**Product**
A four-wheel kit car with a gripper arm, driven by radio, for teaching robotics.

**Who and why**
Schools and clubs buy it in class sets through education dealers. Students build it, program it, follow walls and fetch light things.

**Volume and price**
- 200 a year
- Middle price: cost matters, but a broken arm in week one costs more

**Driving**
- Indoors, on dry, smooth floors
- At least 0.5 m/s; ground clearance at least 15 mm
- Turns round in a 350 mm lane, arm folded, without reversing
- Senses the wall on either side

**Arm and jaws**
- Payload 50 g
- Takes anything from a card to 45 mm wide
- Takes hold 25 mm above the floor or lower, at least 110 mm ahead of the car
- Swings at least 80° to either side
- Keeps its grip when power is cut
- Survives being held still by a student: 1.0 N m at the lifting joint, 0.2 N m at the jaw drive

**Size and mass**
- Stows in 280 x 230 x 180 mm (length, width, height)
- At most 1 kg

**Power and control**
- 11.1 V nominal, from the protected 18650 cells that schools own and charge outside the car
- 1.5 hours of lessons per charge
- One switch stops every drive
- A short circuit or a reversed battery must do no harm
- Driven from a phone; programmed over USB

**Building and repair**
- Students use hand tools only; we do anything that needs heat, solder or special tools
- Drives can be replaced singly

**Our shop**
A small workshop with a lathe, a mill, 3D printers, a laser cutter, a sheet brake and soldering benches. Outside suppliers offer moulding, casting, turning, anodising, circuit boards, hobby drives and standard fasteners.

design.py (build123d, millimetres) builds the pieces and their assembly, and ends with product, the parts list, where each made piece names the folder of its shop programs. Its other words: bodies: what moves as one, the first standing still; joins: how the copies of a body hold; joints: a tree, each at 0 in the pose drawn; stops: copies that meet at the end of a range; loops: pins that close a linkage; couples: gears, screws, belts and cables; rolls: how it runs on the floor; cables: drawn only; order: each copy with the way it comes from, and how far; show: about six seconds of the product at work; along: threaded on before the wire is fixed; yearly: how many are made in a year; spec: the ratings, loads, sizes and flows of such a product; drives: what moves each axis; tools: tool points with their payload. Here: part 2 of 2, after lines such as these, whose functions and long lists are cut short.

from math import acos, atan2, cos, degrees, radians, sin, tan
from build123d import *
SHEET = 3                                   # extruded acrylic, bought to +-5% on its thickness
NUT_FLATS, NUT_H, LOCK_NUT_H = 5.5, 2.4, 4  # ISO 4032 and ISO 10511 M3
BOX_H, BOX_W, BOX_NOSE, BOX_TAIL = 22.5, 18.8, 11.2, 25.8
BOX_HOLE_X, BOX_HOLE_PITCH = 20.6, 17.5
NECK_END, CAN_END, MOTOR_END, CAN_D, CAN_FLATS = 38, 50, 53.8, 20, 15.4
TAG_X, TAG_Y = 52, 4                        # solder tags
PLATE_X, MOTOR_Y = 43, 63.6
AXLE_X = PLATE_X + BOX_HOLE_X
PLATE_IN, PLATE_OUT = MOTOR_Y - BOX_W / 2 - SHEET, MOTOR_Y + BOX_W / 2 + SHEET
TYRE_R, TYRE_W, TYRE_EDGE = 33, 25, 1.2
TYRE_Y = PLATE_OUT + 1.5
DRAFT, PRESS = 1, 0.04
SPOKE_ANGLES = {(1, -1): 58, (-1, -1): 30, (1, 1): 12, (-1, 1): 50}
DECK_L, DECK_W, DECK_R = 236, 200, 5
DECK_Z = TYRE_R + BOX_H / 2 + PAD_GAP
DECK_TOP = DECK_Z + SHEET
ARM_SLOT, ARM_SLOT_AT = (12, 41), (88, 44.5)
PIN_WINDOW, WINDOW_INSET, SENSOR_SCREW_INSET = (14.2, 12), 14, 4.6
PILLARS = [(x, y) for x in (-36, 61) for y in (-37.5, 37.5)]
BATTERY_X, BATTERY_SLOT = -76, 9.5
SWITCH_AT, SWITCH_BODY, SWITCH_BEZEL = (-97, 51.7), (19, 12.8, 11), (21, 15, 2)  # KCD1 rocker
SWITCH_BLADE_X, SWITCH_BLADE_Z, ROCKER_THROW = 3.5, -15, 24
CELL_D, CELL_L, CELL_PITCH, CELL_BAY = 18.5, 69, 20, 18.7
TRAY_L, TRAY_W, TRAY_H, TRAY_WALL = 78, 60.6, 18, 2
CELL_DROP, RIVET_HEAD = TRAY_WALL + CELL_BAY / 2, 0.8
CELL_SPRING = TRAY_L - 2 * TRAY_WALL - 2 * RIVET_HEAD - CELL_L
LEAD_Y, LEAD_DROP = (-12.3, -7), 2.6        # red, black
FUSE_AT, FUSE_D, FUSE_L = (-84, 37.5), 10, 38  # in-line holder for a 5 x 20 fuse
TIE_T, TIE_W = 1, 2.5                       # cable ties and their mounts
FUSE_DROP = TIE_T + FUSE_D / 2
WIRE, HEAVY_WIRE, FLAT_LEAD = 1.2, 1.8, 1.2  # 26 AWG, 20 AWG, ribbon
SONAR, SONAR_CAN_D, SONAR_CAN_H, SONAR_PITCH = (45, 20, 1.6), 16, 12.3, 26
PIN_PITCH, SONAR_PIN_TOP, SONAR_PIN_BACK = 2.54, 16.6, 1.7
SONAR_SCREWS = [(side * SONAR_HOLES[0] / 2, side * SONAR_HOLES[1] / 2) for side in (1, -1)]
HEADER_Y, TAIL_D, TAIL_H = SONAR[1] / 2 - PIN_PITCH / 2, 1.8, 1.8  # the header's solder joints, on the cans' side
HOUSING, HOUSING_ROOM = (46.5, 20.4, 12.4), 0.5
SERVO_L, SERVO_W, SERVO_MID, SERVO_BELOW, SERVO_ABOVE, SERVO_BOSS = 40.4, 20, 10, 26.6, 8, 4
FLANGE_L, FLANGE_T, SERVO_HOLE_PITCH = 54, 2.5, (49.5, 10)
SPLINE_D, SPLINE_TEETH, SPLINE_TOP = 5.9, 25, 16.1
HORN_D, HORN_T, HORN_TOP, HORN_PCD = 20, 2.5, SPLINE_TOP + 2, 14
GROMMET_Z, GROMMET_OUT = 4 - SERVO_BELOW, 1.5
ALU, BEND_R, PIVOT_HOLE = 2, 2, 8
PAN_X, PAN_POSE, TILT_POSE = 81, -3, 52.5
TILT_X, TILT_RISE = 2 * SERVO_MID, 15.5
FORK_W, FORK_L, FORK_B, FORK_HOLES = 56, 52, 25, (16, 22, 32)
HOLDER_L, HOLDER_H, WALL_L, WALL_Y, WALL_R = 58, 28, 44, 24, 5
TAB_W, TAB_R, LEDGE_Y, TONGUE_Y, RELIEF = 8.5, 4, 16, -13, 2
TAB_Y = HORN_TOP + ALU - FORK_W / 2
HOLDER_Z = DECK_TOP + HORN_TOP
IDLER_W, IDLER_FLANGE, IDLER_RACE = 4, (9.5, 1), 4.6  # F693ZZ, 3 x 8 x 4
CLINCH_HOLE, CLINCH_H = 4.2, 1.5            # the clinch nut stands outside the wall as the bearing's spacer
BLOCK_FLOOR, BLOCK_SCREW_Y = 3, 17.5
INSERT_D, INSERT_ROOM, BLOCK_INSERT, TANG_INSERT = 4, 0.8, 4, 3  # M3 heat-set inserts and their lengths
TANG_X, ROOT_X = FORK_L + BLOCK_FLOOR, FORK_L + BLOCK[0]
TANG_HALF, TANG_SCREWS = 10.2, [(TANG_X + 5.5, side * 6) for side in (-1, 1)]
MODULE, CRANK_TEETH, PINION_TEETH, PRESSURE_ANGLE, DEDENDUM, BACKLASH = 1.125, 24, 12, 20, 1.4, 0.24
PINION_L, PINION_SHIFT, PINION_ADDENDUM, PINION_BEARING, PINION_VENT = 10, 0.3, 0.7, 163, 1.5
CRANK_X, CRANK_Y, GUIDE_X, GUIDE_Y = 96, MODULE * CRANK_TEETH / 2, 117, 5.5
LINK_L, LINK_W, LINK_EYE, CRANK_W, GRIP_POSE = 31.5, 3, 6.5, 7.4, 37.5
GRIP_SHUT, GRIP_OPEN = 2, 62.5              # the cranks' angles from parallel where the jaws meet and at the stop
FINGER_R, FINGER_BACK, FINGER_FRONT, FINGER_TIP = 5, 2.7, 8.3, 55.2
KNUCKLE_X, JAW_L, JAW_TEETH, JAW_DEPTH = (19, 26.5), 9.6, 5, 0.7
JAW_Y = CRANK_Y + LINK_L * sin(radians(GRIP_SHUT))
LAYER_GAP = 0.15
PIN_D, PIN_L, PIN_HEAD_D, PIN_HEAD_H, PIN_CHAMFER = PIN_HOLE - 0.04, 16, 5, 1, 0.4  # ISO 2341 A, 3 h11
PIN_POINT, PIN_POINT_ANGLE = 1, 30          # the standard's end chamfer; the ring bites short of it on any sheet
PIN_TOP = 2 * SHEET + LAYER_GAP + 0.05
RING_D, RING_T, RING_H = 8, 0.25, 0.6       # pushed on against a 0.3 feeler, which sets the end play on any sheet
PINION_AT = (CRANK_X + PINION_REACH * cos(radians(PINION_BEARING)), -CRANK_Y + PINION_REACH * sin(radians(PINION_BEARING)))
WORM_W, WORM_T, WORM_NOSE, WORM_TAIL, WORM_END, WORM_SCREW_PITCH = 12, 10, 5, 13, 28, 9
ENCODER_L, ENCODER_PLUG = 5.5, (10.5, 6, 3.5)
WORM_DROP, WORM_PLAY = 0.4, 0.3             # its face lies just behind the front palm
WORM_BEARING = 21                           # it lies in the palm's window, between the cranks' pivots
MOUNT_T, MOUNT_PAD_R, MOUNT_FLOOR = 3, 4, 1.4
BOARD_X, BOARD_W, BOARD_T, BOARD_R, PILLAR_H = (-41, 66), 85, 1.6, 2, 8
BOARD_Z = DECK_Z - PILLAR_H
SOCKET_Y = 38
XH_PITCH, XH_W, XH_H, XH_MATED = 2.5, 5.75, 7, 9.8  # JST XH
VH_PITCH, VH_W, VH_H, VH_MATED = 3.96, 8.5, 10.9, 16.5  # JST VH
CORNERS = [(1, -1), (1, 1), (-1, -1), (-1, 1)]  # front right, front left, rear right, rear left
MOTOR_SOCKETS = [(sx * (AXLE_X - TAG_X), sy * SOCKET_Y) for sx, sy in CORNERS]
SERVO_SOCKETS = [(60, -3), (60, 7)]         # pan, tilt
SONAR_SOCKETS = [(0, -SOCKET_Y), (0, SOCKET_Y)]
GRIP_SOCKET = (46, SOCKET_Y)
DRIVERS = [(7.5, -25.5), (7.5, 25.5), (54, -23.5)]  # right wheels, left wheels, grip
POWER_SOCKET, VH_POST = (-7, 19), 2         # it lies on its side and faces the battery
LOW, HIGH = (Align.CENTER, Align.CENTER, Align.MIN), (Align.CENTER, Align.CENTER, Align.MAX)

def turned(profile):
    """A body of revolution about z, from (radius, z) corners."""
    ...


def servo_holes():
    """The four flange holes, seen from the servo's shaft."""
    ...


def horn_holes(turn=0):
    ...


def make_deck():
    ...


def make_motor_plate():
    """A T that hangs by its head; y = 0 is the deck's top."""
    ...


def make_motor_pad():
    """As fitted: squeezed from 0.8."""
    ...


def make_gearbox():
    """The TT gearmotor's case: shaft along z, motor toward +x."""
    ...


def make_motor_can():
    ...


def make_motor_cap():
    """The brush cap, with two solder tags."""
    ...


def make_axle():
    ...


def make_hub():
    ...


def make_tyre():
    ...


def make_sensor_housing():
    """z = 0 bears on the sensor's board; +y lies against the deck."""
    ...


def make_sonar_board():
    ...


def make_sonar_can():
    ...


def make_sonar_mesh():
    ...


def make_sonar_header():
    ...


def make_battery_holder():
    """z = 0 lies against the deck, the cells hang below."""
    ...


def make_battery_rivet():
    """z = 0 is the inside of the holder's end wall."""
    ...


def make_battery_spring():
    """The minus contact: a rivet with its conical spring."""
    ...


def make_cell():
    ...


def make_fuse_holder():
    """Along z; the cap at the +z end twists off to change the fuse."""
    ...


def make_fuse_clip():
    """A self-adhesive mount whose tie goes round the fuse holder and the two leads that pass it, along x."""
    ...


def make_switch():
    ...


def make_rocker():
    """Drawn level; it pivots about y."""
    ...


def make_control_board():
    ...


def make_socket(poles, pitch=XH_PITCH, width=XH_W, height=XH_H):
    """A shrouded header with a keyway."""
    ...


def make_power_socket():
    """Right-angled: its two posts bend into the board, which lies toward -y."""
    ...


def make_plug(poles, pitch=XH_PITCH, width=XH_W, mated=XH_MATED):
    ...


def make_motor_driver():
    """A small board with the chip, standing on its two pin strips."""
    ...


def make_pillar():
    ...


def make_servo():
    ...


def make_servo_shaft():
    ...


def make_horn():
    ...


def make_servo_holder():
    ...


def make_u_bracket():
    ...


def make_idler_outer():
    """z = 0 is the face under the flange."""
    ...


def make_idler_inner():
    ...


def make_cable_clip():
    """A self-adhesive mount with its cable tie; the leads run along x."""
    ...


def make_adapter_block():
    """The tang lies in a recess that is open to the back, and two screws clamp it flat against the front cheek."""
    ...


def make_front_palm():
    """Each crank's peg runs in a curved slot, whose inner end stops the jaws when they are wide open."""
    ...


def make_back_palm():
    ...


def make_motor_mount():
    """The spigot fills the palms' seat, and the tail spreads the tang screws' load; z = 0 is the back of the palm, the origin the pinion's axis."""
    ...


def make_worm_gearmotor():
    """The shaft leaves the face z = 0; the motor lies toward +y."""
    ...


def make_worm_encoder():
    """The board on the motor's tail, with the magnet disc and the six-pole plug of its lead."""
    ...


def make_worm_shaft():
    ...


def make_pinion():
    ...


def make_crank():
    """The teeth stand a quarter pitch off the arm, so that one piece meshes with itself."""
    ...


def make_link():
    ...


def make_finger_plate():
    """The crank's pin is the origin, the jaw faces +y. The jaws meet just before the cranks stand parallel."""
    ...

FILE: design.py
# ---- Fasteners ----

def make_pivot_pin():
    """ISO 2341 A; z = 0 is the underside of the head."""
    with BuildPart() as pin:
        Cylinder(PIN_HEAD_D / 2, PIN_HEAD_H, align=LOW)
        Cylinder(PIN_D / 2, PIN_L, align=HIGH)
        chamfer(pin.edges().group_by(Axis.Z)[-1], PIN_CHAMFER)
        end = pin.faces().sort_by(Axis.Z)[0]
        chamfer(end.edges(), PIN_POINT * tan(radians(PIN_POINT_ANGLE)), PIN_POINT, reference=end)
    return pin.part


def make_push_on_ring():
    """z = 0 bears on the link; four sprung prongs bite into the pin."""
    bite, root = (PIN_D - PRESS) / 2, RING_D / 2 - 1.2
    with BuildPart() as ring:
        add(turned([(RING_D / 2, 0), (RING_D / 2, RING_T), (root, RING_T), (bite, RING_H), (bite, RING_H - RING_T), (root, 0)]))
        for turn in (0, 90):
            Box(2 * root - 0.4, 0.4, 2 * RING_H, rotation=(0, 0, turn), mode=Mode.SUBTRACT)
    return ring.part


def make_button_screw(length):
    """ISO 7380 M3."""
    with BuildPart() as screw:
        with BuildSketch(Plane.XZ):
            with BuildLine():
                Polyline((1.2, 1.65), (0, 1.65), (0, -length), (1.15, -length), (1.5, 0.35 - length), (1.5, 0), (2.85, 0), (2.85, 0.3))
                RadiusArc((2.85, 0.3), (1.2, 1.65), -3.2)
            make_face()
        revolve(axis=Axis.Z)
        with BuildSketch(Plane.XY.offset(1.65)):
            RegularPolygon(1, 6, major_radius=False)
        extrude(amount=-1.1, mode=Mode.SUBTRACT)
    return screw.part


def make_sunk_screw(d, length):
    """ISO 10642."""
    head = 1.12 * d
    with BuildPart() as screw:
        add(turned([(0, 0), (0, -length), (0.4 * d, -length), (d / 2, 0.1 * d - length), (d / 2, d / 2 - head), (head, 0)]))
        with BuildSketch():
            RegularPolygon(d / 3, 6, major_radius=False)
        extrude(amount=-0.4 * d, mode=Mode.SUBTRACT)
    return screw.part


def make_pan_screw(d, length, head_d, head_h, point):
    with BuildPart() as screw:
        add(turned([(0, head_h), (0, -length), (max(d / 2 - point, 0.3), -length), (d / 2, point - length), (d / 2, 0), (head_d / 2, 0), (head_d / 2, head_h / 2), (head_d / 3, head_h)]))
        with Locations((0, 0, head_h)):
            Box(d, d / 5, head_h / 2, align=HIGH, mode=Mode.SUBTRACT)
            Box(d / 5, d, head_h / 2, align=HIGH, mode=Mode.SUBTRACT)
    return screw.part


def make_nut(d, flats, height):
    with BuildPart() as nut:
        with BuildSketch():
            RegularPolygon(flats / 2, 6, major_radius=False)
        extrude(amount=height)
        add(turned([(d / 2, 0), (flats / 2, 0), (flats * 0.6, flats * 0.08), (flats * 0.6, height - flats * 0.08), (flats / 2, height), (d / 2, height)]), mode=Mode.INTERSECT)
    return nut.part


def make_lock_nut():
    """ISO 10511 M3."""
    with BuildPart() as nut:
        add(make_nut(3, NUT_FLATS, NUT_H))
        add(turned([(1.5, NUT_H), (2.6, NUT_H), (2.6, LOCK_NUT_H - 0.4), (2.2, LOCK_NUT_H), (1.5, LOCK_NUT_H)]))
    return nut.part


def make_insert(length):
    with BuildPart() as insert:
        Cylinder(INSERT_D / 2, length, align=HIGH)
        Hole(1.5)
    return insert.part


def make_clinch_nut():
    with BuildPart() as nut:
        Cylinder(3.15, CLINCH_H, align=LOW)
        Cylinder(CLINCH_HOLE / 2, 0.9, align=HIGH)
        Hole(1.5)
    return nut.part


# ---- Places ----

def facing(origin, z_dir, x_dir=(1, 0, 0)):
    return Location(Plane(origin, x_dir=x_dir, z_dir=z_dir))


FLIP = Rot(180, 0, 0)
MOTORS = [facing((sx * AXLE_X, sy * MOTOR_Y, TYRE_R), (0, sy, 0), (-sx, 0, 0)) for sx, sy in CORNERS]
AXLES = [facing((sx * AXLE_X, sy * MOTOR_Y, TYRE_R), (0, sy, 0)) * Rot(0, 0, SPOKE_ANGLES[sx, sy]) for sx, sy in CORNERS]
WHEELS = [axle * Pos(0, 0, TYRE_Y - MOTOR_Y) for axle in AXLES]
INNER_PLATES = [Pos(sx * PLATE_X, sy * (PLATE_IN + SHEET / 2) + SHEET / 2, DECK_TOP) * Rot(90, 0, 0) for sx, sy in CORNERS]
OUTER_PLATES = [Pos(sx * PLATE_X, sy * (PLATE_OUT - SHEET / 2) + SHEET / 2, DECK_TOP) * Rot(90, 0, 0) for sx, sy in CORNERS]
MOTOR_BOLTS = [motor * Pos(BOX_HOLE_X, side * BOX_HOLE_PITCH / 2) for motor in MOTORS for side in (1, -1)]
SONARS = [facing((0, sy * (DECK_W / 2 - HOUSING[2]), DECK_Z - HOUSING[1] / 2), (0, sy, 0), (-sy, 0, 0)) for sy in (-1, 1)]
SONAR_CANS = [sonar * Pos(side * SONAR_PITCH / 2, 0) for sonar in SONARS for side in (1, -1)]
TRAY = Pos(BATTERY_X, 0, DECK_Z)
TRAY_ENDS = [[TRAY * facing((-way * (TRAY_L / 2 - TRAY_WALL), row * CELL_PITCH, -CELL_DROP), (way, 0, 0), (0, 1, 0)) for way in (turn, -turn)]
             for row, turn in ((-1, 1), (0, -1), (1, 1))]  # minus end, plus end of each cell
SWITCH = Pos(*SWITCH_AT, DECK_TOP)
BOARD = Pos(0, 0, BOARD_Z) * FLIP
on_board = lambda at: Pos(*at, BOARD_Z - BOARD_T) * FLIP
POWER = facing((POWER_SOCKET[0] - VH_POST, POWER_SOCKET[1], BOARD_Z - BOARD_T - VH_W / 2), (-1, 0, 0), (0, 1, 0))
PAN_SERVO = Pos(PAN_X, 0, DECK_TOP) * Rot(0, 0, -90)
PAN = Pos(PAN_X, 0, HOLDER_Z) * Rot(0, 0, PAN_POSE)
PAN_HORN = PAN * Pos(0, 0, -HORN_TOP) * Rot(0, 0, 45)
TILT_SERVO = PAN * facing((TILT_X, TAB_Y, TILT_RISE), (0, -1, 0), (-1, 0, 0))
ARM = PAN * Pos(TILT_X, 0, TILT_RISE) * Rot(0, -TILT_POSE, 0)
TILT_HORN = ARM * facing((0, TAB_Y, 0), (0, -1, 0))
IDLER = PAN * facing((TILT_X, WALL_Y, TILT_RISE), (0, 1, 0))
ARM_CLIP = ARM * facing((FORK_L - 11, FORK_W / 2, -4), (0, 1, 0))
PAN_CLIP = PAN * Pos(6, LEDGE_Y - 1, 0) * FLIP
FUSE_CLIP = Pos(*FUSE_AT, DECK_Z) * FLIP
FUSE = facing((*FUSE_AT, DECK_Z - FUSE_DROP), (1, 0, 0), (0, 1, 0))
WORM = ARM * Pos(*PINION_AT, -WORM_DROP) * Rot(0, 0, WORM_BEARING - 90)
# The pinion turns a gap toward the crank's nearest tooth
TOOTH_LAG = (PINION_BEARING + GRIP_POSE - 90 / CRANK_TEETH) % (360 / CRANK_TEETH)
PINION = ARM * Pos(*PINION_AT, -WORM_DROP) * Rot(0, 0, PINION_BEARING + 180 + TOOTH_LAG * CRANK_TEETH / PINION_TEETH + 180 / PINION_TEETH)
SIDES = (-1, 1)  # right, left
CRANKS = [ARM * Pos(CRANK_X, side * CRANK_Y) * Rot(0, 0, side * GRIP_POSE) for side in SIDES]
GUIDES = [ARM * Pos(GUIDE_X, side * GUIDE_Y) * Rot(0, 0, side * GRIP_POSE) for side in SIDES]
FINGERS = [crank * Pos(LINK_L, 0) * Rot(0, 0, -side * GRIP_POSE) * Rot(90 + 90 * side, 0, 0) for crank, side in zip(CRANKS, SIDES)]
PIVOTS = CRANKS + GUIDES + [link * Pos(LINK_L, 0) for pair in zip(CRANKS, GUIDES) for link in pair]
FRONT, BACK = Pos(0, 0, SHEET + LAYER_GAP), Pos(0, 0, -2 * SHEET - LAYER_GAP)
BLOCK_SCREWS = [ARM * facing((FORK_L, side * BLOCK_SCREW_Y, 0), (-1, 0, 0), (0, 0, 1)) for side in SIDES]

if __name__ == "__main__":
    motor_plate, gearbox, motor_can, motor_cap, axle, hub, tyre = make_motor_plate(), make_gearbox(), make_motor_can(), make_motor_cap(), make_axle(), make_hub(), make_tyre()
    housing, sonar_board, sonar_can, sonar_mesh, sonar_header = make_sensor_housing(), make_sonar_board(), make_sonar_can(), make_sonar_mesh(), make_sonar_header()
    rivet, spring, cell, pillar, cable_clip = make_battery_rivet(), make_battery_spring(), make_cell(), make_pillar(), make_cable_clip()
    servo, servo_shaft, horn = make_servo(), make_servo_shaft(), make_horn()
    crank, link, finger, pin, ring = make_crank(), make_link(), make_finger_plate(), make_pivot_pin(), make_push_on_ring()
    button = {length: make_button_screw(length) for length in (5, 6, 8, 10, 12, 30)}
    nut, battery_screw = make_nut(3, NUT_FLATS, NUT_H), make_sunk_screw(3, 8)
    lock_nut, motor_pad, block_insert, tang_insert = make_lock_nut(), make_motor_pad(), make_insert(BLOCK_INSERT), make_insert(TANG_INSERT)
    housing_screw, face_screw = make_pan_screw(2.9, 9.5, 5.5, 2.4, 2), make_pan_screw(1.6, 4, 3.2, 1.3, 0.2)
    sonar_screw, motor_driver = make_pan_screw(1.7, 5, 3.2, 1.4, 1), make_motor_driver()
    sockets, plugs = {n: make_socket(n) for n in (2, 3, 4, 6)}, {n: make_plug(n) for n in (2, 3, 4, 6)}
    assembly = Compound(children=[
        Pos(0, 0, DECK_Z) * make_deck(),  # Deck-1
        *[place * motor_plate for place in INNER_PLATES[:1] + INNER_PLATES[2:] + OUTER_PLATES],  # Motor plate
        INNER_PLATES[1] * motor_plate,  # White motor plate-1
        *[Pos(sx * (AXLE_X - (BOX_TAIL - BOX_NOSE) / 2), sy * MOTOR_Y, DECK_Z) * motor_pad for sx, sy in CORNERS],  # Motor pad
        *[place * gearbox for place in MOTORS],  # Gearbox
        *[place * motor_can for place in MOTORS],  # Motor can
        *[place * motor_cap for place in MOTORS],  # Motor cap
        *[place * axle for place in AXLES],  # Axle
        *[place * hub for place in WHEELS],  # Hub
        *[place * tyre for place in WHEELS],  # Tyre
        *[place * Pos(0, 0, BOX_W / 2 + SHEET) * button[30] for place in MOTOR_BOLTS],  # Motor screw
        *[place * Pos(0, 0, -BOX_W / 2 - SHEET) * FLIP * lock_nut for place in MOTOR_BOLTS],  # Motor nut
        *[place * housing for place in SONARS],  # Sensor housing
        *[place * sonar_board for place in SONARS],  # Sonar board
        *[place * sonar_header for place in SONARS],  # Sonar header
        *[place * sonar_can for place in SONAR_CANS],  # Sonar can
        *[place * sonar_mesh for place in SONAR_CANS],  # Sonar mesh
        *[place * Pos(*at, -SONAR[2]) * FLIP * sonar_screw for place in SONARS for at in SONAR_SCREWS],  # Sonar screw
        *[Pos(0, side * (DECK_W / 2 - SENSOR_SCREW_INSET), DECK_TOP) * housing_screw for side in SIDES],  # Housing screw
        TRAY * make_battery_holder(),  # Battery holder-1
        *[plus * rivet for minus, plus in TRAY_ENDS],  # Battery rivet
        *[minus * spring for minus, plus in TRAY_ENDS],  # Battery spring
        *[minus * Pos(0, 0, RIVET_HEAD + CELL_SPRING) * cell for minus, plus in TRAY_ENDS],  # Cell
        *[TRAY * Pos(0, side * CELL_PITCH, -TRAY_WALL + 0.04) * FLIP * battery_screw for side in SIDES],  # Battery screw
        *[Pos(BATTERY_X, side * CELL_PITCH, DECK_TOP) * nut for side in SIDES],  # Battery nut
        FUSE_CLIP * make_fuse_clip(),  # Fuse clip-1
        FUSE * make_fuse_holder(),  # Fuse holder-1
        SWITCH * make_switch(),  # Switch-1
        SWITCH * Rot(0, -ROCKER_THROW / 2, 0) * make_rocker(),  # Rocker-1
        *[Pos(*at, BOARD_Z) * pillar for at in PILLARS],  # Pillar
        *[place * button[6] for place in [Pos(*at, DECK_TOP) for at in PILLARS] + [on_board(at) for at in PILLARS]],  # Pillar screw
        BOARD * make_control_board(),  # Control board-1
        *[on_board(at) * motor_driver for at in DRIVERS],  # Motor driver
        *[on_board(at) * sockets[2] for at in MOTOR_SOCKETS],  # Motor socket
        *[on_board(at) * plugs[2] for at in MOTOR_SOCKETS],  # Motor plug
        *[on_board(at) * sockets[3] for at in SERVO_SOCKETS],  # Servo socket
        *[on_board(at) * plugs[3] for at in SERVO_SOCKETS],  # Servo plug
        *[on_board(at) * sockets[4] for at in SONAR_SOCKETS],  # Sonar socket
        *[on_board(at) * plugs[4] for at in SONAR_SOCKETS],  # Sonar plug
        on_board(GRIP_SOCKET) * sockets[6],  # Grip socket-1
        on_board(GRIP_SOCKET) * plugs[6],  # Grip plug-1
        POWER * make_power_socket(),  # Power socket-1
        POWER * make_plug(2, VH_PITCH, VH_W, VH_MATED),  # Power plug-1
        *[place * servo for place in (PAN_SERVO, TILT_SERVO)],  # Servo
        *[place * servo_shaft for place in (PAN_HORN, TILT_HORN)],  # Servo shaft
        *[place * horn for place in (PAN_HORN, TILT_HORN)],  # Horn
        *[place * Pos(0, 0, HORN_TOP) * button[6] for place in (PAN_HORN, TILT_HORN)],  # Spline screw
        *[place * Pos(*at, HORN_TOP + ALU) * button[5] for place in (PAN_HORN, TILT_HORN) for at in horn_holes()],  # Horn screw
        *[PAN_SERVO * Pos(*at, FLANGE_T) * button[10] for at in servo_holes()],  # Pan servo screw
        *[TILT_SERVO * Pos(*at, FLANGE_T) * button[10] for at in servo_holes()],  # Tilt servo screw
        *[place * Pos(*at, -grip) * FLIP * lock_nut for place, grip in ((PAN_SERVO, SHEET), (TILT_SERVO, ALU)) for at in servo_holes()],  # Servo nut
        PAN * make_servo_holder(),  # Servo holder-1
        IDLER * make_clinch_nut(),  # Clinch nut-1
        IDLER * Pos(0, 0, CLINCH_H) * make_idler_inner(),  # Idler inner ring-1
        IDLER * Pos(0, 0, CLINCH_H + IDLER_W - IDLER_FLANGE[1]) * make_idler_outer(),  # Idler outer ring-1
        IDLER * Pos(0, 0, CLINCH_H + IDLER_W) * button[8],  # Idler screw-1
        ARM * make_u_bracket(),  # U-bracket-1
        *[place * cable_clip for place in (ARM_CLIP, PAN_CLIP)],  # Cable clip
        ARM * make_adapter_block(),  # Adapter block-1
        *[place * block_insert for place in BLOCK_SCREWS],  # Block insert
        *[place * Pos(0, 0, ALU) * button[6] for place in BLOCK_SCREWS],  # Block screw
        *[ARM * Pos(*at, SHEET) * FLIP * tang_insert for at in TANG_SCREWS],  # Tang insert
        *[ARM * Pos(*at, -SHEET - MOUNT_T) * FLIP * button[12] for at in TANG_SCREWS],  # Tang screw
        ARM * Pos(0, 0, -SHEET) * make_back_palm(),  # Back palm-1
        ARM * make_front_palm(),  # Front palm-1
        ARM * Pos(*PINION_AT, -SHEET) * make_motor_mount(),  # Motor mount-1
        WORM * make_worm_gearmotor(),  # Grip motor-1
        WORM * make_worm_encoder(),  # Grip encoder-1
        PINION * make_worm_shaft(),  # Grip motor shaft-1
        *[WORM * Pos(side * WORM_SCREW_PITCH / 2, 0, MOUNT_FLOOR) * face_screw for side in SIDES],  # Face screw
        PINION * Pos(0, 0, WORM_DROP) * FRONT * make_pinion(),  # Pinion-1
        *[place * FRONT * crank for place in CRANKS],  # Crank
        *[place * link for place in [c * BACK for c in CRANKS] + [g * FRONT for g in GUIDES] + [g * BACK for g in GUIDES]],  # Link
        *[place * Pos(0, 0, z) * finger for place in FINGERS for z in (-SHEET, 0)],  # Finger plate
        *[place * Pos(0, 0, PIN_TOP) * pin for place in PIVOTS],  # Pivot pin
        *[place * Pos(0, 0, -PIN_TOP) * FLIP * ring for place in PIVOTS],  # Push-on ring
    ])


# ---- The product ----

def point(place, x=0, y=0, z=0):
    return [round(v, 3) for v in (place * Pos(x, y, z)).position]


def way(place, x=0, y=0, z=1):
    return [round(v, 5) for v in ((place * Pos(x, y, z)).position - place.position).normalized()]


def copies(name, *numbers):
    return [f"{name}-{n}" for n in numbers]


def span(name, first, last):
    return copies(name, *range(first, last + 1))


def put(names, direction, travel):
    return {"put": [names] if isinstance(names, str) else names, "from": list(direction), "travel": travel}


def hinge(name, on, moves, place, direction=(0, 0, 1), **more):
    return {"name": name, "type": "hinge", "on": on, "moves": moves, "at": point(place), "axis": way(place, *direction), **more}


def via(body, place, at, direction):
    return [body, point(place, *at), way(place, *direction)]


def tapped(d, pitch, start, end):
    return {"male": False, "d": d, "pitch": pitch, "from": list(start), "to": list(end)}


WORLD, UP, DOWN = Location(), (0, 0, 1), (0, 0, -1)
WHEEL_NAMES = ["front right wheel", "front left wheel", "rear right wheel", "rear left wheel"]
HANDS = ["right", "left"]
TT = "TT gear motor 48:1, 3 to 6 V, 200 rpm, 1.2 A stalled"
SERVO = "standard servo MG996R, 4.8 to 6 V, 2.5 A stalled"
WHEEL = "wheel with tyre for TT gear motors, 66 x 25, socket 5.4 x 3.7"
WORM_MOTOR = "N20 worm gear motor with Hall encoder, 6 V, 34 rpm, 0.6 A stalled, shaft 3 x 10"
SONAR_MODULE = "ultrasonic sensor HC-SR04, 5 V 15 mA"
TRAY_UNIT = "battery holder 3 x 18650 in series, for protected cells, with leads"
ROCKER_UNIT = "rocker switch KCD1, 21 x 15, 12 V 10 A"
IDLER_UNIT = "flanged ball bearing F693ZZ 3 x 8 x 4"
BLACK, BRIGHT = "blackened steel", "zinc steel"
GREY, BEIGE, RED, PALM_RED = "#8b8da3 plastic", "#aaa597 plastic", "#8e0f12 plastic", "#a30808 plastic"
ALONG, ACROSS, PALM_UP, PALM_DOWN = way(ARM, 1, 0, 0), way(ARM, 0, 1, 0), way(ARM), way(ARM, *DOWN)
back = lambda direction: [-v for v in direction]

pieces = {
    "Deck": {"folder": "deck", "material": "acrylic", "finish": "#ffffff plastic"},
    "Motor plate": {"folder": "motor_plate", "material": "acrylic", "finish": RED},
    "White motor plate": {"folder": "motor_plate", "material": "acrylic", "finish": "#dcdcdc plastic"},
    "Sensor housing": {"folder": "sensor_housing", "material": "PETG", "finish": "#58595b plastic"},
    "Control board": {"folder": "control_board", "material": "FR4", "finish": "white plastic"},
    "Servo holder": {"folder": "servo_holder", "material": "aluminium 5052-H32", "finish": "#2c2c2c anodised"},
    "U-bracket": {"folder": "u_bracket", "material": "aluminium 5052-H32", "finish": "#2c2c2c anodised"},
    "Adapter block": {"folder": "adapter_block", "material": "PETG", "finish": BEIGE},
    "Front palm": {"folder": "front_palm", "material": "acrylic", "finish": PALM_RED},
    "Back palm": {"folder": "back_palm", "material": "acrylic", "finish": PALM_RED},
    "Motor mount": {"folder": "motor_mount", "material": "PETG", "finish": GREY},
    "Pinion": {"folder": "pinion", "material": "PETG", "finish": BEIGE},
    "Crank": {"folder": "crank", "material": "PETG", "finish": GREY},
    "Link": {"folder": "link", "material": "acrylic", "finish": GREY},
    "Finger plate": {"folder": "finger_plate", "material": "acrylic", "finish": BEIGE},
    "Hub": {"bought": WHEEL, "material": "ABS", "finish": "#d6ca1e plastic", "grams": 15},
    "Tyre": {"bought": WHEEL, "material": "rubber NR", "finish": "black rubber", "grams": 19},
    "Gearbox": {"bought": TT, "material": "ABS", "finish": "#d6ca1e plastic", "grams": 11},
    "Motor can": {"bought": TT, "material": "steel", "finish": "zinc steel", "grams": 15},
    "Motor cap": {"bought": TT, "material": "PA6", "finish": "#e4e0d0 plastic", "grams": 2},
    "Axle": {"bought": TT, "material": "acetal (POM)", "finish": "white plastic", "grams": 1},
    "Servo": {"bought": SERVO, "material": "ABS", "finish": "#2b2b2b plastic", "grams": 53.5},
    "Servo shaft": {"bought": SERVO, "material": "brass", "finish": "brass", "grams": 1.5, "threads": [tapped(3, 0.5, (0, 0, SPLINE_TOP), (0, 0, SPLINE_TOP - 6))]},
    "Horn": {"bought": "disc horn 25T, 20 mm, four M3 on 14", "material": "aluminium", "finish": "#f4f4f4 anodised", "grams": 2.5,
             "threads": [tapped(3, 0.5, (*at, HORN_TOP), (*at, HORN_TOP - HORN_T)) for at in horn_holes()]},
    "Grip motor": {"bought": WORM_MOTOR, "material": "steel", "finish": "zinc steel", "grams": 14,
                   "threads": [tapped(1.6, 0.35, (side * WORM_SCREW_PITCH / 2, 0, 0), (side * WORM_SCREW_PITCH / 2, 0, -3.5)) for side in SIDES]},
    "Grip motor shaft": {"bought": WORM_MOTOR, "material": "steel", "finish": "steel", "grams": 1},
    "Grip encoder": {"bought": WORM_MOTOR, "material": "FR4", "finish": "#1d2b22 paint", "grams": 2},
    "Motor driver": {"bought": "DRV8833 carrier, two H-bridges of 1.2 A, 2.7 to 10.8 V, sense pins free", "material": "FR4", "finish": "#1d5a32 paint", "grams": 1.5},
    "Sonar board": {"bought": SONAR_MODULE, "material": "FR4", "finish": "#12359a paint", "grams": 4},
    "Sonar header": {"bought": SONAR_MODULE, "material": "brass", "finish": "#3a3a3a plastic", "grams": 0.4},
    "Sonar can": {"bought": SONAR_MODULE, "material": "aluminium", "finish": "aluminium", "grams": 2},
    "Sonar mesh": {"bought": SONAR_MODULE, "material": "aluminium", "finish": "#4c4c4c paint", "grams": 0.1},
    "Battery holder": {"bought": TRAY_UNIT, "material": "PP", "finish": "#62666a plastic", "grams": 21},
    "Battery rivet": {"bought": TRAY_UNIT, "material": "brass", "finish": "nickel", "grams": 0.3},
    "Battery spring": {"bought": TRAY_UNIT, "material": "spring steel", "finish": "nickel", "grams": 0.7},
    "Cell": {"bought": "protected lithium cell 18650, 18.5 x 69, 3.7 V 3500 mAh, cuts off at 2.5 V and 10 A", "material": "steel", "finish": "#77797d plastic", "grams": 48},
    "Fuse holder": {"bought": "in-line fuse holder with 5 x 20 fuse, 6.3 A slow", "material": "PA6", "finish": "black plastic", "grams": 4},
    "Switch": {"bought": ROCKER_UNIT, "material": "PA6", "finish": "#303030 plastic", "grams": 3},
    "Rocker": {"bought": ROCKER_UNIT, "material": "PA6", "finish": "#f01010 plastic", "grams": 1},
    "Idler inner ring": {"bought": IDLER_UNIT, "material": "steel", "finish": "steel", "grams": 0.3},
    "Idler outer ring": {"bought": IDLER_UNIT, "material": "steel", "finish": "steel", "grams": 0.6},
    "Pivot pin": {"bought": f"clevis pin ISO 2341 A, 3 h11 x {PIN_L}", "material": "steel", "finish": BRIGHT, "grams": 1},
    "Push-on ring": {"bought": "push-on retaining ring ZA 3, 3 x 8 x 0.25", "material": "spring steel", "finish": BRIGHT, "grams": 0.1},
    "Motor pad": {"bought": "self-adhesive foam pad 24 x 14 x 0.8", "material": "foam", "finish": "black rubber", "grams": 0.1},
    "Pillar": {"bought": "hexagon pillar M3 x 8, tapped through", "material": "brass", "finish": "brass", "grams": 1.3, "threads": [tapped(3, 0.5, (0, 0, PILLAR_H), (0, 0, 0))]},
    "Cable clip": {"bought": "self-adhesive tie mount 8 x 10, with a 2.5 cable tie", "material": "PA6", "finish": "black plastic", "grams": 0.2},
    "Fuse clip": {"bought": "self-adhesive tie mount 12 x 12, with a 2.5 cable tie", "material": "PA6", "finish": "black plastic", "grams": 0.4},
    **{f"{name} {half}": {"bought": f"JST {kind} {half}, {poles} poles, {amps} A", "material": "PA6", "finish": "#f0ead8 plastic", "grams": grams}
       for name, kind, poles, amps, grams in (("Motor", "XH", 2, 3, 0.3), ("Servo", "XH", 3, 3, 0.4), ("Sonar", "XH", 4, 3, 0.5), ("Grip", "XH", 6, 3, 0.7), ("Power", "VH", 2, 10, 1))
       for half in ("socket", "plug")},
    "Motor screw": {"bought": "ISO7380 M3x30", "finish": BRIGHT},
    "Pillar screw": {"bought": "ISO7380 M3x6", "finish": BRIGHT},
    "Spline screw": {"bought": "ISO7380 M3x6", "finish": BRIGHT},
    "Horn screw": {"bought": "ISO7380 M3x5", "finish": BLACK},
    "Pan servo screw": {"bought": "ISO7380 M3x10", "finish": BLACK},
    "Tilt servo screw": {"bought": "ISO7380 M3x10", "finish": BLACK},
    "Idler screw": {"bought": "ISO7380 M3x8", "finish": BLACK},
    "Block screw": {"bought": "ISO7380 M3x6", "finish": BLACK},
    "Tang screw": {"bought": "ISO7380 M3x12", "finish": BLACK},
    "Battery screw": {"bought": "ISO10642 M3x8", "material": "PA6", "finish": "white plastic", "grams": 0.1},  # nylon: its head lies just above a cell
    "Face screw": {"bought": "ISO7045 M1.6x4"},
    "Housing screw": {"bought": "TAPPING 2.9x9.5"},
    "Sonar screw": {"bought": "TAPPING 1.7x5"},
    "Motor nut": {"bought": "ISO10511 M3"},
    "Battery nut": {"bought": "ISO4032 M3", "material": "PA6", "finish": "white plastic", "grams": 0.1},
    "Servo nut": {"bought": "ISO10511 M3", "finish": BLACK},
    "Block insert": {"bought": "INSERT M3x4"},
    "Tang insert": {"bought": "INSERT M3x3"},
    "Clinch nut": {"bought": "CLINCH M3"},
}

pivot_parts = lambda first, last: [c for name in ("Pivot pin", "Push-on ring") for c in span(name, first, last)]
finger_parts = [span("Finger plate", 2 * k + 1, 2 * k + 2) + pivot_parts(2 * k + 5, 2 * k + 6) for k in range(2)]

bodies = {
    "chassis": ["Deck-1"],
    **{name: [f"Axle-{n}", f"Hub-{n}", f"Tyre-{n}"] for n, name in enumerate(WHEEL_NAMES, 1)},
    "rocker": ["Rocker-1"],
    "turret": ["Servo holder-1", "Servo shaft-1", "Horn-1", "Spline screw-1", *span("Horn screw", 1, 4), "Servo-2", *span("Tilt servo screw", 1, 4), *span("Servo nut", 5, 8),
               "Clinch nut-1", "Idler inner ring-1", "Idler screw-1", "Cable clip-2"],
    "arm": ["U-bracket-1", "Servo shaft-2", "Horn-2", "Spline screw-2", *span("Horn screw", 5, 8), "Idler outer ring-1", "Cable clip-1", "Adapter block-1", "Front palm-1", "Back palm-1", "Motor mount-1",
            "Grip motor-1", "Grip encoder-1", *[c for name in ("Block screw", "Block insert", "Tang screw", "Tang insert", "Face screw") for c in span(name, 1, 2)], *pivot_parts(1, 4)],
    "pinion": ["Pinion-1", "Grip motor shaft-1"],
    **{f"{hand} {name}": parts for k, hand in enumerate(HANDS) for name, parts in
       (("crank", [f"Crank-{k + 1}"]), ("finger", finger_parts[k]), ("back link", [f"Link-{k + 1}"]), ("front guide", [f"Link-{k + 3}"]), ("back guide", [f"Link-{k + 5}"]))},
}

joints = [
    *[hinge(name, "chassis", name, Pos(sx * AXLE_X, sy * MOTOR_Y, TYRE_R), (0, 1, 0)) for name, (sx, sy) in zip(WHEEL_NAMES, CORNERS)],
    hinge("power", "chassis", "rocker", SWITCH, (0, 1, 0), range=[0, ROCKER_THROW], holds_by=["Switch-1", "Rocker-1"]),
    hinge("pan", "chassis", "turret", PAN_HORN * Pos(0, 0, SERVO_ABOVE + 2), range=[-90 - PAN_POSE, 90 - PAN_POSE]),
    hinge("tilt", "turret", "arm", ARM, (0, -1, 0), range=[-75, 105]),
    hinge("grip", "arm", "right crank", CRANKS[0] * FRONT, DOWN, range=[GRIP_SHUT - GRIP_POSE, GRIP_OPEN - GRIP_POSE]),
    hinge("left crank", "arm", "left crank", CRANKS[1] * FRONT),
    hinge("pinion", "arm", "pinion", WORM),
    *[joint for k, hand in enumerate(HANDS) for joint in (
        hinge(f"{hand} finger", f"{hand} crank", f"{hand} finger", CRANKS[k] * Pos(LINK_L, 0)),
        hinge(f"{hand} back link", "arm", f"{hand} back link", CRANKS[k] * BACK),
        hinge(f"{hand} front guide", "arm", f"{hand} front guide", GUIDES[k] * FRONT),
        hinge(f"{hand} back guide", "arm", f"{hand} back guide", GUIDES[k] * BACK))],
]
loops = [{"between": [f"{hand} {name}", f"{hand} finger"], "at": point(place, LINK_L), "axis": PALM_UP}
         for k, hand in enumerate(HANDS) for name, place in (("front guide", GUIDES[k] * FRONT), ("back guide", GUIDES[k] * BACK), ("back link", CRANKS[k] * BACK))]

PLUGGED = [(name, n) for name, count in (("Motor", 4), ("Servo", 2), ("Sonar", 2), ("Grip", 1), ("Power", 1)) for n in range(1, count + 1)]
joins = [
    *[[f"Hub-{n}", f"Axle-{n}", "press"] for n in range(1, 5)],
    *[[pad, "Deck-1", "glue"] for pad in span("Motor pad", 1, 4)],
    *[[cell, "Battery holder-1", "snap"] for cell in span("Cell", 1, 3)],
    *[[f"{name} socket-{n}", "Control board-1", "solder"] for name, n in PLUGGED],
    *[[driver, "Control board-1", "solder"] for driver in span("Motor driver", 1, 3)],
    *[[f"{name} plug-{n}", f"{name} socket-{n}", "press"] for name, n in PLUGGED],  # held by their contacts and a latch
    *[[f"Push-on ring-{n}", f"Pivot pin-{n}", "press"] for n in range(1, 9)],
    *[[insert, "Adapter block-1", "press"] for insert in span("Block insert", 1, 2) + span("Tang insert", 1, 2)],  # pressed in hot
    ["Switch-1", "Deck-1", "snap"],
    ["Clinch nut-1", "Servo holder-1", "press"],
    ["Pinion-1", "Grip motor shaft-1", "glue"],
    ["Cable clip-1", "U-bracket-1", "glue"],
    ["Cable clip-2", "Servo holder-1", "glue"],
    ["Fuse clip-1", "Deck-1", "glue"],
    ["Fuse holder-1", "Fuse clip-1", "tie"],
]

# Supply: three protected 18650 cells, 11.1 V (12.6 V full); each cuts itself off when empty or shorted.
# Red lead -> 6.3 A slow fuse -> rocker (the stop: it cuts every drive) -> power plug; black lead -> power plug. A diode behind the plug shorts a reversed pack.
# Motor rail 6.2 V, 5 A, from converter U1, clamped at 8 V against braking: two driver modules hold each wheel motor to 1.1 A (a red and a black lead each),
# the third holds the grip motor to 0.4 A (red and black likewise); 4.8 A in all.
# Servo rail 5.9 V, 5 A, from converter U2: pan and tilt servo, 2.5 A stalled and a 3 A fuse each; pulses from the Nano on the third core of their flat leads.
# Logic 5 V, 0.1 A, from the Nano's regulator: both sonars (5 V, trigger, echo, ground) and the grip's encoder (5 V, A, B, ground), on flat leads; its 3.3 V feeds the Bluetooth module.
# Leads are soldered at the wheel motors, the sonars' pins and the switch; the servos' own leads are cut to length. Each ends in a keyed plug at the board.
# No lead hangs lower than the motor plates.
PLUG_Z, LEAD_BEND = BOARD_Z - BOARD_T - XH_MATED, 4
LEAD_Z = PLUG_Z - LEAD_BEND
fixed = lambda at, direction: via("chassis", WORLD, at, direction)


def into_plug(x, y, heading):
    """A lead's last quarter turn, up into its plug."""
    return [fixed((x - heading[0] * LEAD_BEND, y - heading[1] * LEAD_BEND, LEAD_Z), (*heading, 0)), fixed((x, y, PLUG_Z), UP)]


cables = []
for motor, (sx, sy), (x, y) in zip(MOTORS, CORNERS, MOTOR_SOCKETS):
    for pole, colour in ((1, "red plastic"), (-1, "black plastic")):
        lane = x + pole * XH_PITCH / 2
        cables.append({"d": WIRE, "finish": colour, "through": [
            via("chassis", motor, (TAG_X, pole * TAG_Y, -CAN_FLATS / 2 - 1.5), DOWN), fixed((lane, y + sy * 10, PLUG_Z), (0, -sy * 0.4, -1)), *into_plug(lane, y, (0, -sy))]})
for sonar, sy, (x, y) in zip(SONARS, SIDES, SONAR_SOCKETS):
    cables.append({"d": FLAT_LEAD, "finish": "grey plastic", "through": [
        via("chassis", sonar, (0, HEADER_Y, -SONAR[2] - PIN_PITCH / 2 - SONAR_PIN_BACK), DOWN), fixed((x, y + sy * 16, PLUG_Z + 4), (0, -sy, -1)), *into_plug(x, y, (0, -sy))]})
tray_end, blade_z = BATTERY_X - TRAY_L / 2, DECK_TOP + SWITCH_BLADE_Z
along_tray = lambda y, drop, end: [fixed((tray_end, y, DECK_Z - LEAD_DROP), (-1, 0, 0)), fixed((tray_end - 6, y + 6, DECK_Z - drop), (0, 1, 0)),
                                   fixed((tray_end - 1.5, y + 21, DECK_Z - drop), (0, 1, 0)), fixed((tray_end - 1.5, end, DECK_Z - drop), (0, 1, 0))]
tied = lambda body, clip, heading, y, z: [via(body, clip, (heading * x, y, z), (heading, 0, 0)) for x in (-2, 2)]


def to_power_plug(pole):
    """Through the fuse holder's tie, along the battery and round its corner."""
    y, z, lane = FUSE_AT[1] + pole * 1.1, POWER.position.Z, POWER.position.X - VH_MATED - 7.5 + pole * 1.5
    return [*tied("chassis", FUSE_CLIP, 1, -pole * 1.1, TIE_T + FUSE_D + HEAVY_WIRE / 2), fixed((-40, y, z), (1, 0, 0)), fixed((lane, 28, z), (0, -1, 0)),
            via("chassis", POWER, (pole * VH_PITCH / 2, 0, VH_MATED), DOWN)]


cables += [
    {"d": HEAVY_WIRE, "finish": "red plastic", "through": [*along_tray(LEAD_Y[0], 1, TRAY_W / 2 - 1), via("chassis", FUSE, (0, 0, -FUSE_L / 2), UP)]},
    {"d": HEAVY_WIRE, "finish": "red plastic", "through": [
        via("chassis", FUSE, (0, 0, FUSE_L / 2), UP), fixed((FUSE_AT[0] + FUSE_L / 2 + 6, FUSE_AT[1] + 6, DECK_Z - 5), (0, 1, 0)),
        fixed((FUSE_AT[0] + FUSE_L / 2, FUSE_AT[1] + 12, DECK_Z - 5), (-1, 0, 0)), fixed((SWITCH_AT[0] + SWITCH_BLADE_X + 0.4, SWITCH_AT[1], blade_z), (-1, 0, 0))]},
    {"d": HEAVY_WIRE, "finish": "red plastic", "through": [fixed((SWITCH_AT[0] - SWITCH_BLADE_X, SWITCH_AT[1] - 2.4, blade_z), (0, -1, 0)), *to_power_plug(1)]},
    {"d": HEAVY_WIRE, "finish": "black plastic", "through": [
        *along_tray(LEAD_Y[1], 2.9, TRAY_W / 2 - 1), fixed((tray_end + 5, TRAY_W / 2 + 4.5, DECK_Z - 8), (1, 0, -0.7)), *to_power_plug(-1)]},
]
grommet = (SERVO_MID - SERVO_L / 2 - GROMMET_OUT, 0, GROMMET_Z)


def pan_loop(lane):
    """From the tie beside the pan axis, in a loose loop over the deck and down the slot: slack for 90 degrees each way."""
    x, y, rise = ARM_SLOT_AT[0], ARM_SLOT_AT[1] + 2 * lane, 1.5 * lane
    return [via("turret", PAN, (-3 - rise, 22, -3 - rise), (0, 1, 0)), fixed((x - 2, 29 + rise, DECK_TOP + 12 - rise), (1, 0, -0.4)),
            fixed((x + 19, 37, DECK_TOP + 8 - rise), (0, 1, 0)), fixed((x + 8, y, DECK_TOP + 7 - rise), (-1, 0, 0)), fixed((x, y, DECK_Z), DOWN), fixed((x, y, LEAD_Z + 8), DOWN)]


cables += [
    {"d": FLAT_LEAD, "finish": "#7a3a14 plastic", "through": [
        via("chassis", PAN_SERVO, grommet, (-1, 0, 0)), fixed((PAN_X - 6.5, 18, LEAD_Z + 1.5), (-1, 0, -0.2)), fixed((PAN_X - 13.5, 10, LEAD_Z), (-0.3, -1, 0)),
        *into_plug(*SERVO_SOCKETS[0], (-0.6, -0.8))]},
    {"d": FLAT_LEAD, "finish": "#7a3a14 plastic", "through": [
        via("turret", TILT_SERVO, grommet, (-1, 0, 0)), via("turret", PAN, (43, LEDGE_Y - 1, 5), DOWN), via("turret", PAN, (36, LEDGE_Y - 1, -1.7), (-1, 0, 0)),
        *tied("turret", PAN_CLIP, -1, 0, 1.7), *pan_loop(0), fixed((ARM_SLOT_AT[0] - 5, ARM_SLOT_AT[1] - 6, LEAD_Z), (-0.6, -0.8, 0)), *into_plug(*SERVO_SOCKETS[1], (-0.6, -0.8))]},
]
# The grip motor's two leads and its encoder's flat one pass the tilt axis outside the idler, so tilting only bends them
for lane, aside, pin_x, d, colour in ((1, 1.2, 1, FLAT_LEAD, "grey plastic"), (2, -1.5, -1.5, WIRE, "black plastic"), (3, -2.9, -2.5, WIRE, "red plastic")):
    cables.append({"d": d, "finish": colour, "through": [
        via("arm", WORM, (-aside, WORM_END - ENCODER_PLUG[1], -WORM_T - ENCODER_PLUG[2] / 2), (0, -1, 0)), via("arm", ARM, (ROOT_X + 13 + aside, 13, -12.5), (0, 1, 0)),
        via("arm", ARM, (ROOT_X - 2, FORK_W / 2 + 2.6, -9 + aside), (-1, 0, 0.2)), *tied("arm", ARM_CLIP, -1, -aside, 2.6),
        via("turret", IDLER, (0, 0, 11.5 + 1.4 * lane), way(Rot(0, 0, -TILT_POSE), -1, 0, 0)), via("turret", PAN, (15 - aside, 24, -2.6 - 0.8 * lane), (0, -1, 0)),
        *tied("turret", PAN_CLIP, -1, -aside, 3.2), *pan_loop(lane), fixed((ARM_SLOT_AT[0] - 8, ARM_SLOT_AT[1] + 2 * lane, LEAD_Z), (-1, -0.2, 0)),
        *into_plug(GRIP_SOCKET[0] + pin_x * XH_PITCH, SOCKET_Y, (-0.8, -0.6))]})

motor_unit = lambda n: [f"{name}-{n}" for name in ("Gearbox", "Motor can", "Motor cap", "Axle")]
sonar_unit = lambda n: [f"Sonar board-{n}", f"Sonar header-{n}", *span("Sonar can", 2 * n - 1, 2 * n), *span("Sonar mesh", 2 * n - 1, 2 * n)]
order = [
    {"put": ["Deck-1"]},
    put(["Switch-1", "Rocker-1"], UP, 25),
    put([*span("Motor pad", 1, 4), "Fuse clip-1"], DOWN, 8),
    put("Fuse holder-1", (-1, 0, 0), 30),
    put(["White motor plate-1", *span("Motor plate", 1, 7)], UP, 35),
    *[step for n, (sx, sy) in enumerate(CORNERS, 1) for step in (
        put(motor_unit(n), DOWN, 30), put(span("Motor screw", 2 * n - 1, 2 * n), (0, sy, 0), 35), put(span("Motor nut", 2 * n - 1, 2 * n), (0, -sy, 0), 8))],
    put(["Battery holder-1", *span("Battery rivet", 1, 3), *span("Battery spring", 1, 3)], DOWN, 25),
    put(span("Battery screw", 1, 2), DOWN, 25),
    put(span("Battery nut", 1, 2), UP, 8),
    *[step for n, sy in enumerate(SIDES, 1) for step in (
        {"group": f"sensor {n}", "steps": [{"put": [f"Sensor housing-{n}"]}, put(sonar_unit(n), (0, -sy, 0), 18), put(span("Sonar screw", 2 * n - 1, 2 * n), (0, -sy, 0), 8)]},
        put(f"@sensor {n}", DOWN, 30))],
    put(span("Housing screw", 1, 2), UP, 15),
    put(["Servo-1", "Servo shaft-1"], UP, 35),
    put(span("Pan servo screw", 1, 4), UP, 15),
    put(span("Servo nut", 1, 4), DOWN, 8),
    put(span("Pillar", 1, 4), DOWN, 15),
    put(span("Pillar screw", 1, 4), UP, 12),
    {"group": "board", "steps": [{"put": ["Control board-1"]}, put([f"{name} socket-{n}" for name, n in PLUGGED] + span("Motor driver", 1, 3), DOWN, 12)]},
    put("@board", DOWN, 30),
    put(span("Pillar screw", 5, 8), DOWN, 12),
    put("Horn-1", UP, 10),
    put("Spline screw-1", UP, 12),
    {"group": "holder", "steps": [{"put": ["Servo holder-1"]}, put("Clinch nut-1", ACROSS, 8), put("Cable clip-2", DOWN, 8)]},
    put("@holder", UP, 20),
    put(span("Horn screw", 1, 4), UP, 30),
    put(["Servo-2", "Servo shaft-2"], UP, 30),
    put(span("Tilt servo screw", 1, 4), back(ACROSS), 20),
    put(span("Servo nut", 5, 8), ACROSS, 8),
    put("Horn-2", back(ACROSS), 10),
    # The linkage is stacked face down on its eight pins, which stand on their heads in a nest: every piece drops on from above
    {"group": "linkage", "steps": [
        {"put": span("Pivot pin", 1, 8)},
        *[put(names, PALM_DOWN, 18) for names in (
            "Crank-1", "Crank-2", span("Link", 3, 4), ["Front palm-1", *copies("Finger plate", 2, 3)], ["Back palm-1", *copies("Finger plate", 1, 4)],
            copies("Link", 1, 2, 5, 6), span("Push-on ring", 1, 8))]]},
    # Motor, mount and pinion go in, and come out again, from behind as one
    {"group": "grip drive", "steps": [{"put": ["Motor mount-1"]}, put(["Grip motor-1", "Grip encoder-1", "Grip motor shaft-1"], PALM_DOWN, 22),
                                      put(span("Face screw", 1, 2), PALM_UP, 12), put("Pinion-1", PALM_UP, 15)]},
    {"group": "hand", "steps": [
        {"put": ["Adapter block-1"]},
        put(span("Block insert", 1, 2), back(ALONG), 8),
        put(span("Tang insert", 1, 2), PALM_DOWN, 16),
        put("@linkage", PALM_DOWN, 20),
        put("@grip drive", PALM_DOWN, 25),
        put(span("Tang screw", 1, 2), PALM_DOWN, 16),
        put("U-bracket-1", back(ALONG), 10),
        put(span("Block screw", 1, 2), back(ALONG), 10),
        put("Cable clip-1", ACROSS, 8)]},
    put("@hand", ALONG, 40),
    put("Spline screw-2", back(ACROSS), 12),
    put(span("Horn screw", 5, 8), back(ACROSS), 12),
    put(["Idler outer ring-1", "Idler inner ring-1"], ACROSS, 10),
    put("Idler screw-1", ACROSS, 15),
    put([f"{name} plug-{n}" for name, n in PLUGGED if name != "Power"], DOWN, 12),
    {"put": ["Power plug-1"], "path": [[-VH_H + 1.5, 0, 0], [0, 0, -20]]},
    *[put([f"Hub-{n}", f"Tyre-{n}"], (0, sy, 0), 35) for n, (sx, sy) in enumerate(CORNERS, 1)],
    put(span("Cell", 1, 3), DOWN, 25),
]

# While the jaws hold something, the controller ramps pan and tilt at 60 degrees a second at most, so that it doesn't slip
SHOW = [(0, 0, -70, 22, 0.9), (150, 0, -70, 22, 0.9), (150, 0, -70, -25, 0.5), (150, 0, -10, -25, 1), (0, 60, -10, -25, 1),
        (0, 60, -58, -25, 0.8), (0, 60, -58, 20, 0.5), (0, -45, 35, 0, 0.9), (0, 0, 0, 0, 0.5)]

product = {
    "name": "Four-wheel kit car with gripper arm",
    "yearly": 200,
    "pieces": pieces,
    "bodies": bodies,
    "joins": joins,
    "joints": joints,
    "loops": loops,
    "couples": [{"follows": "left crank", "drive": "grip", "ratio": 1, "between": ["Crank-2", "Crank-1"]},
                {"follows": "pinion", "drive": "grip", "ratio": CRANK_TEETH / PINION_TEETH, "between": ["Pinion-1", "Crank-1"]}],
    "stops": [{"joint": "grip", "at": GRIP_SHUT - GRIP_POSE, "between": ["Finger plate-1", "Finger plate-4"]},
              {"joint": "grip", "at": GRIP_OPEN - GRIP_POSE, "between": ["Crank-1", "Front palm-1"]}],
    "rolls": {"along": [1, 0, 0], "wheels": [[name, f"Tyre-{n}"] for n, name in enumerate(WHEEL_NAMES, 1)]},
    "drives": [*[{"joint": name, "by": [f"Gearbox-{n}", f"Axle-{n}"], "rated": 0.04, "peak": 0.08, "speed": 1200} for n, name in enumerate(WHEEL_NAMES, 1)],
               {"joint": "pan", "by": ["Servo-1", "Servo shaft-1"], "rated": 0.54, "peak": 1.0, "speed": 300},
               {"joint": "tilt", "by": ["Servo-2", "Servo shaft-2"], "rated": 0.54, "peak": 1.0, "speed": 300},
               # The worm holds without current: only the motor opens the jaws. The encoder counts from the open stop, which is sought at switch-on
               {"joint": "grip", "by": ["Grip motor-1", "Grip motor shaft-1"], "rated": 0.1, "peak": 0.2, "speed": 100}],
    "tools": [{"on": "Finger plate-1", "at": point(FINGERS[0], FINGER_TIP - JAW_L / 2, JAW_Y), "payload_kg": 0.05}],
    "cables": cables,
    "order": order,
    "show": [{"move": dict(zip(("roll", "pan", "tilt", "grip"), pose)), "seconds": seconds} for *pose, seconds in SHOW],
    "spec": {"grams": 870, "volts": 11.1, "run_hours": 1.5, "loads": [{"joint": "grip", "newton_metres": 0.2}, {"joint": "tilt", "newton_metres": 1.0}]},
}
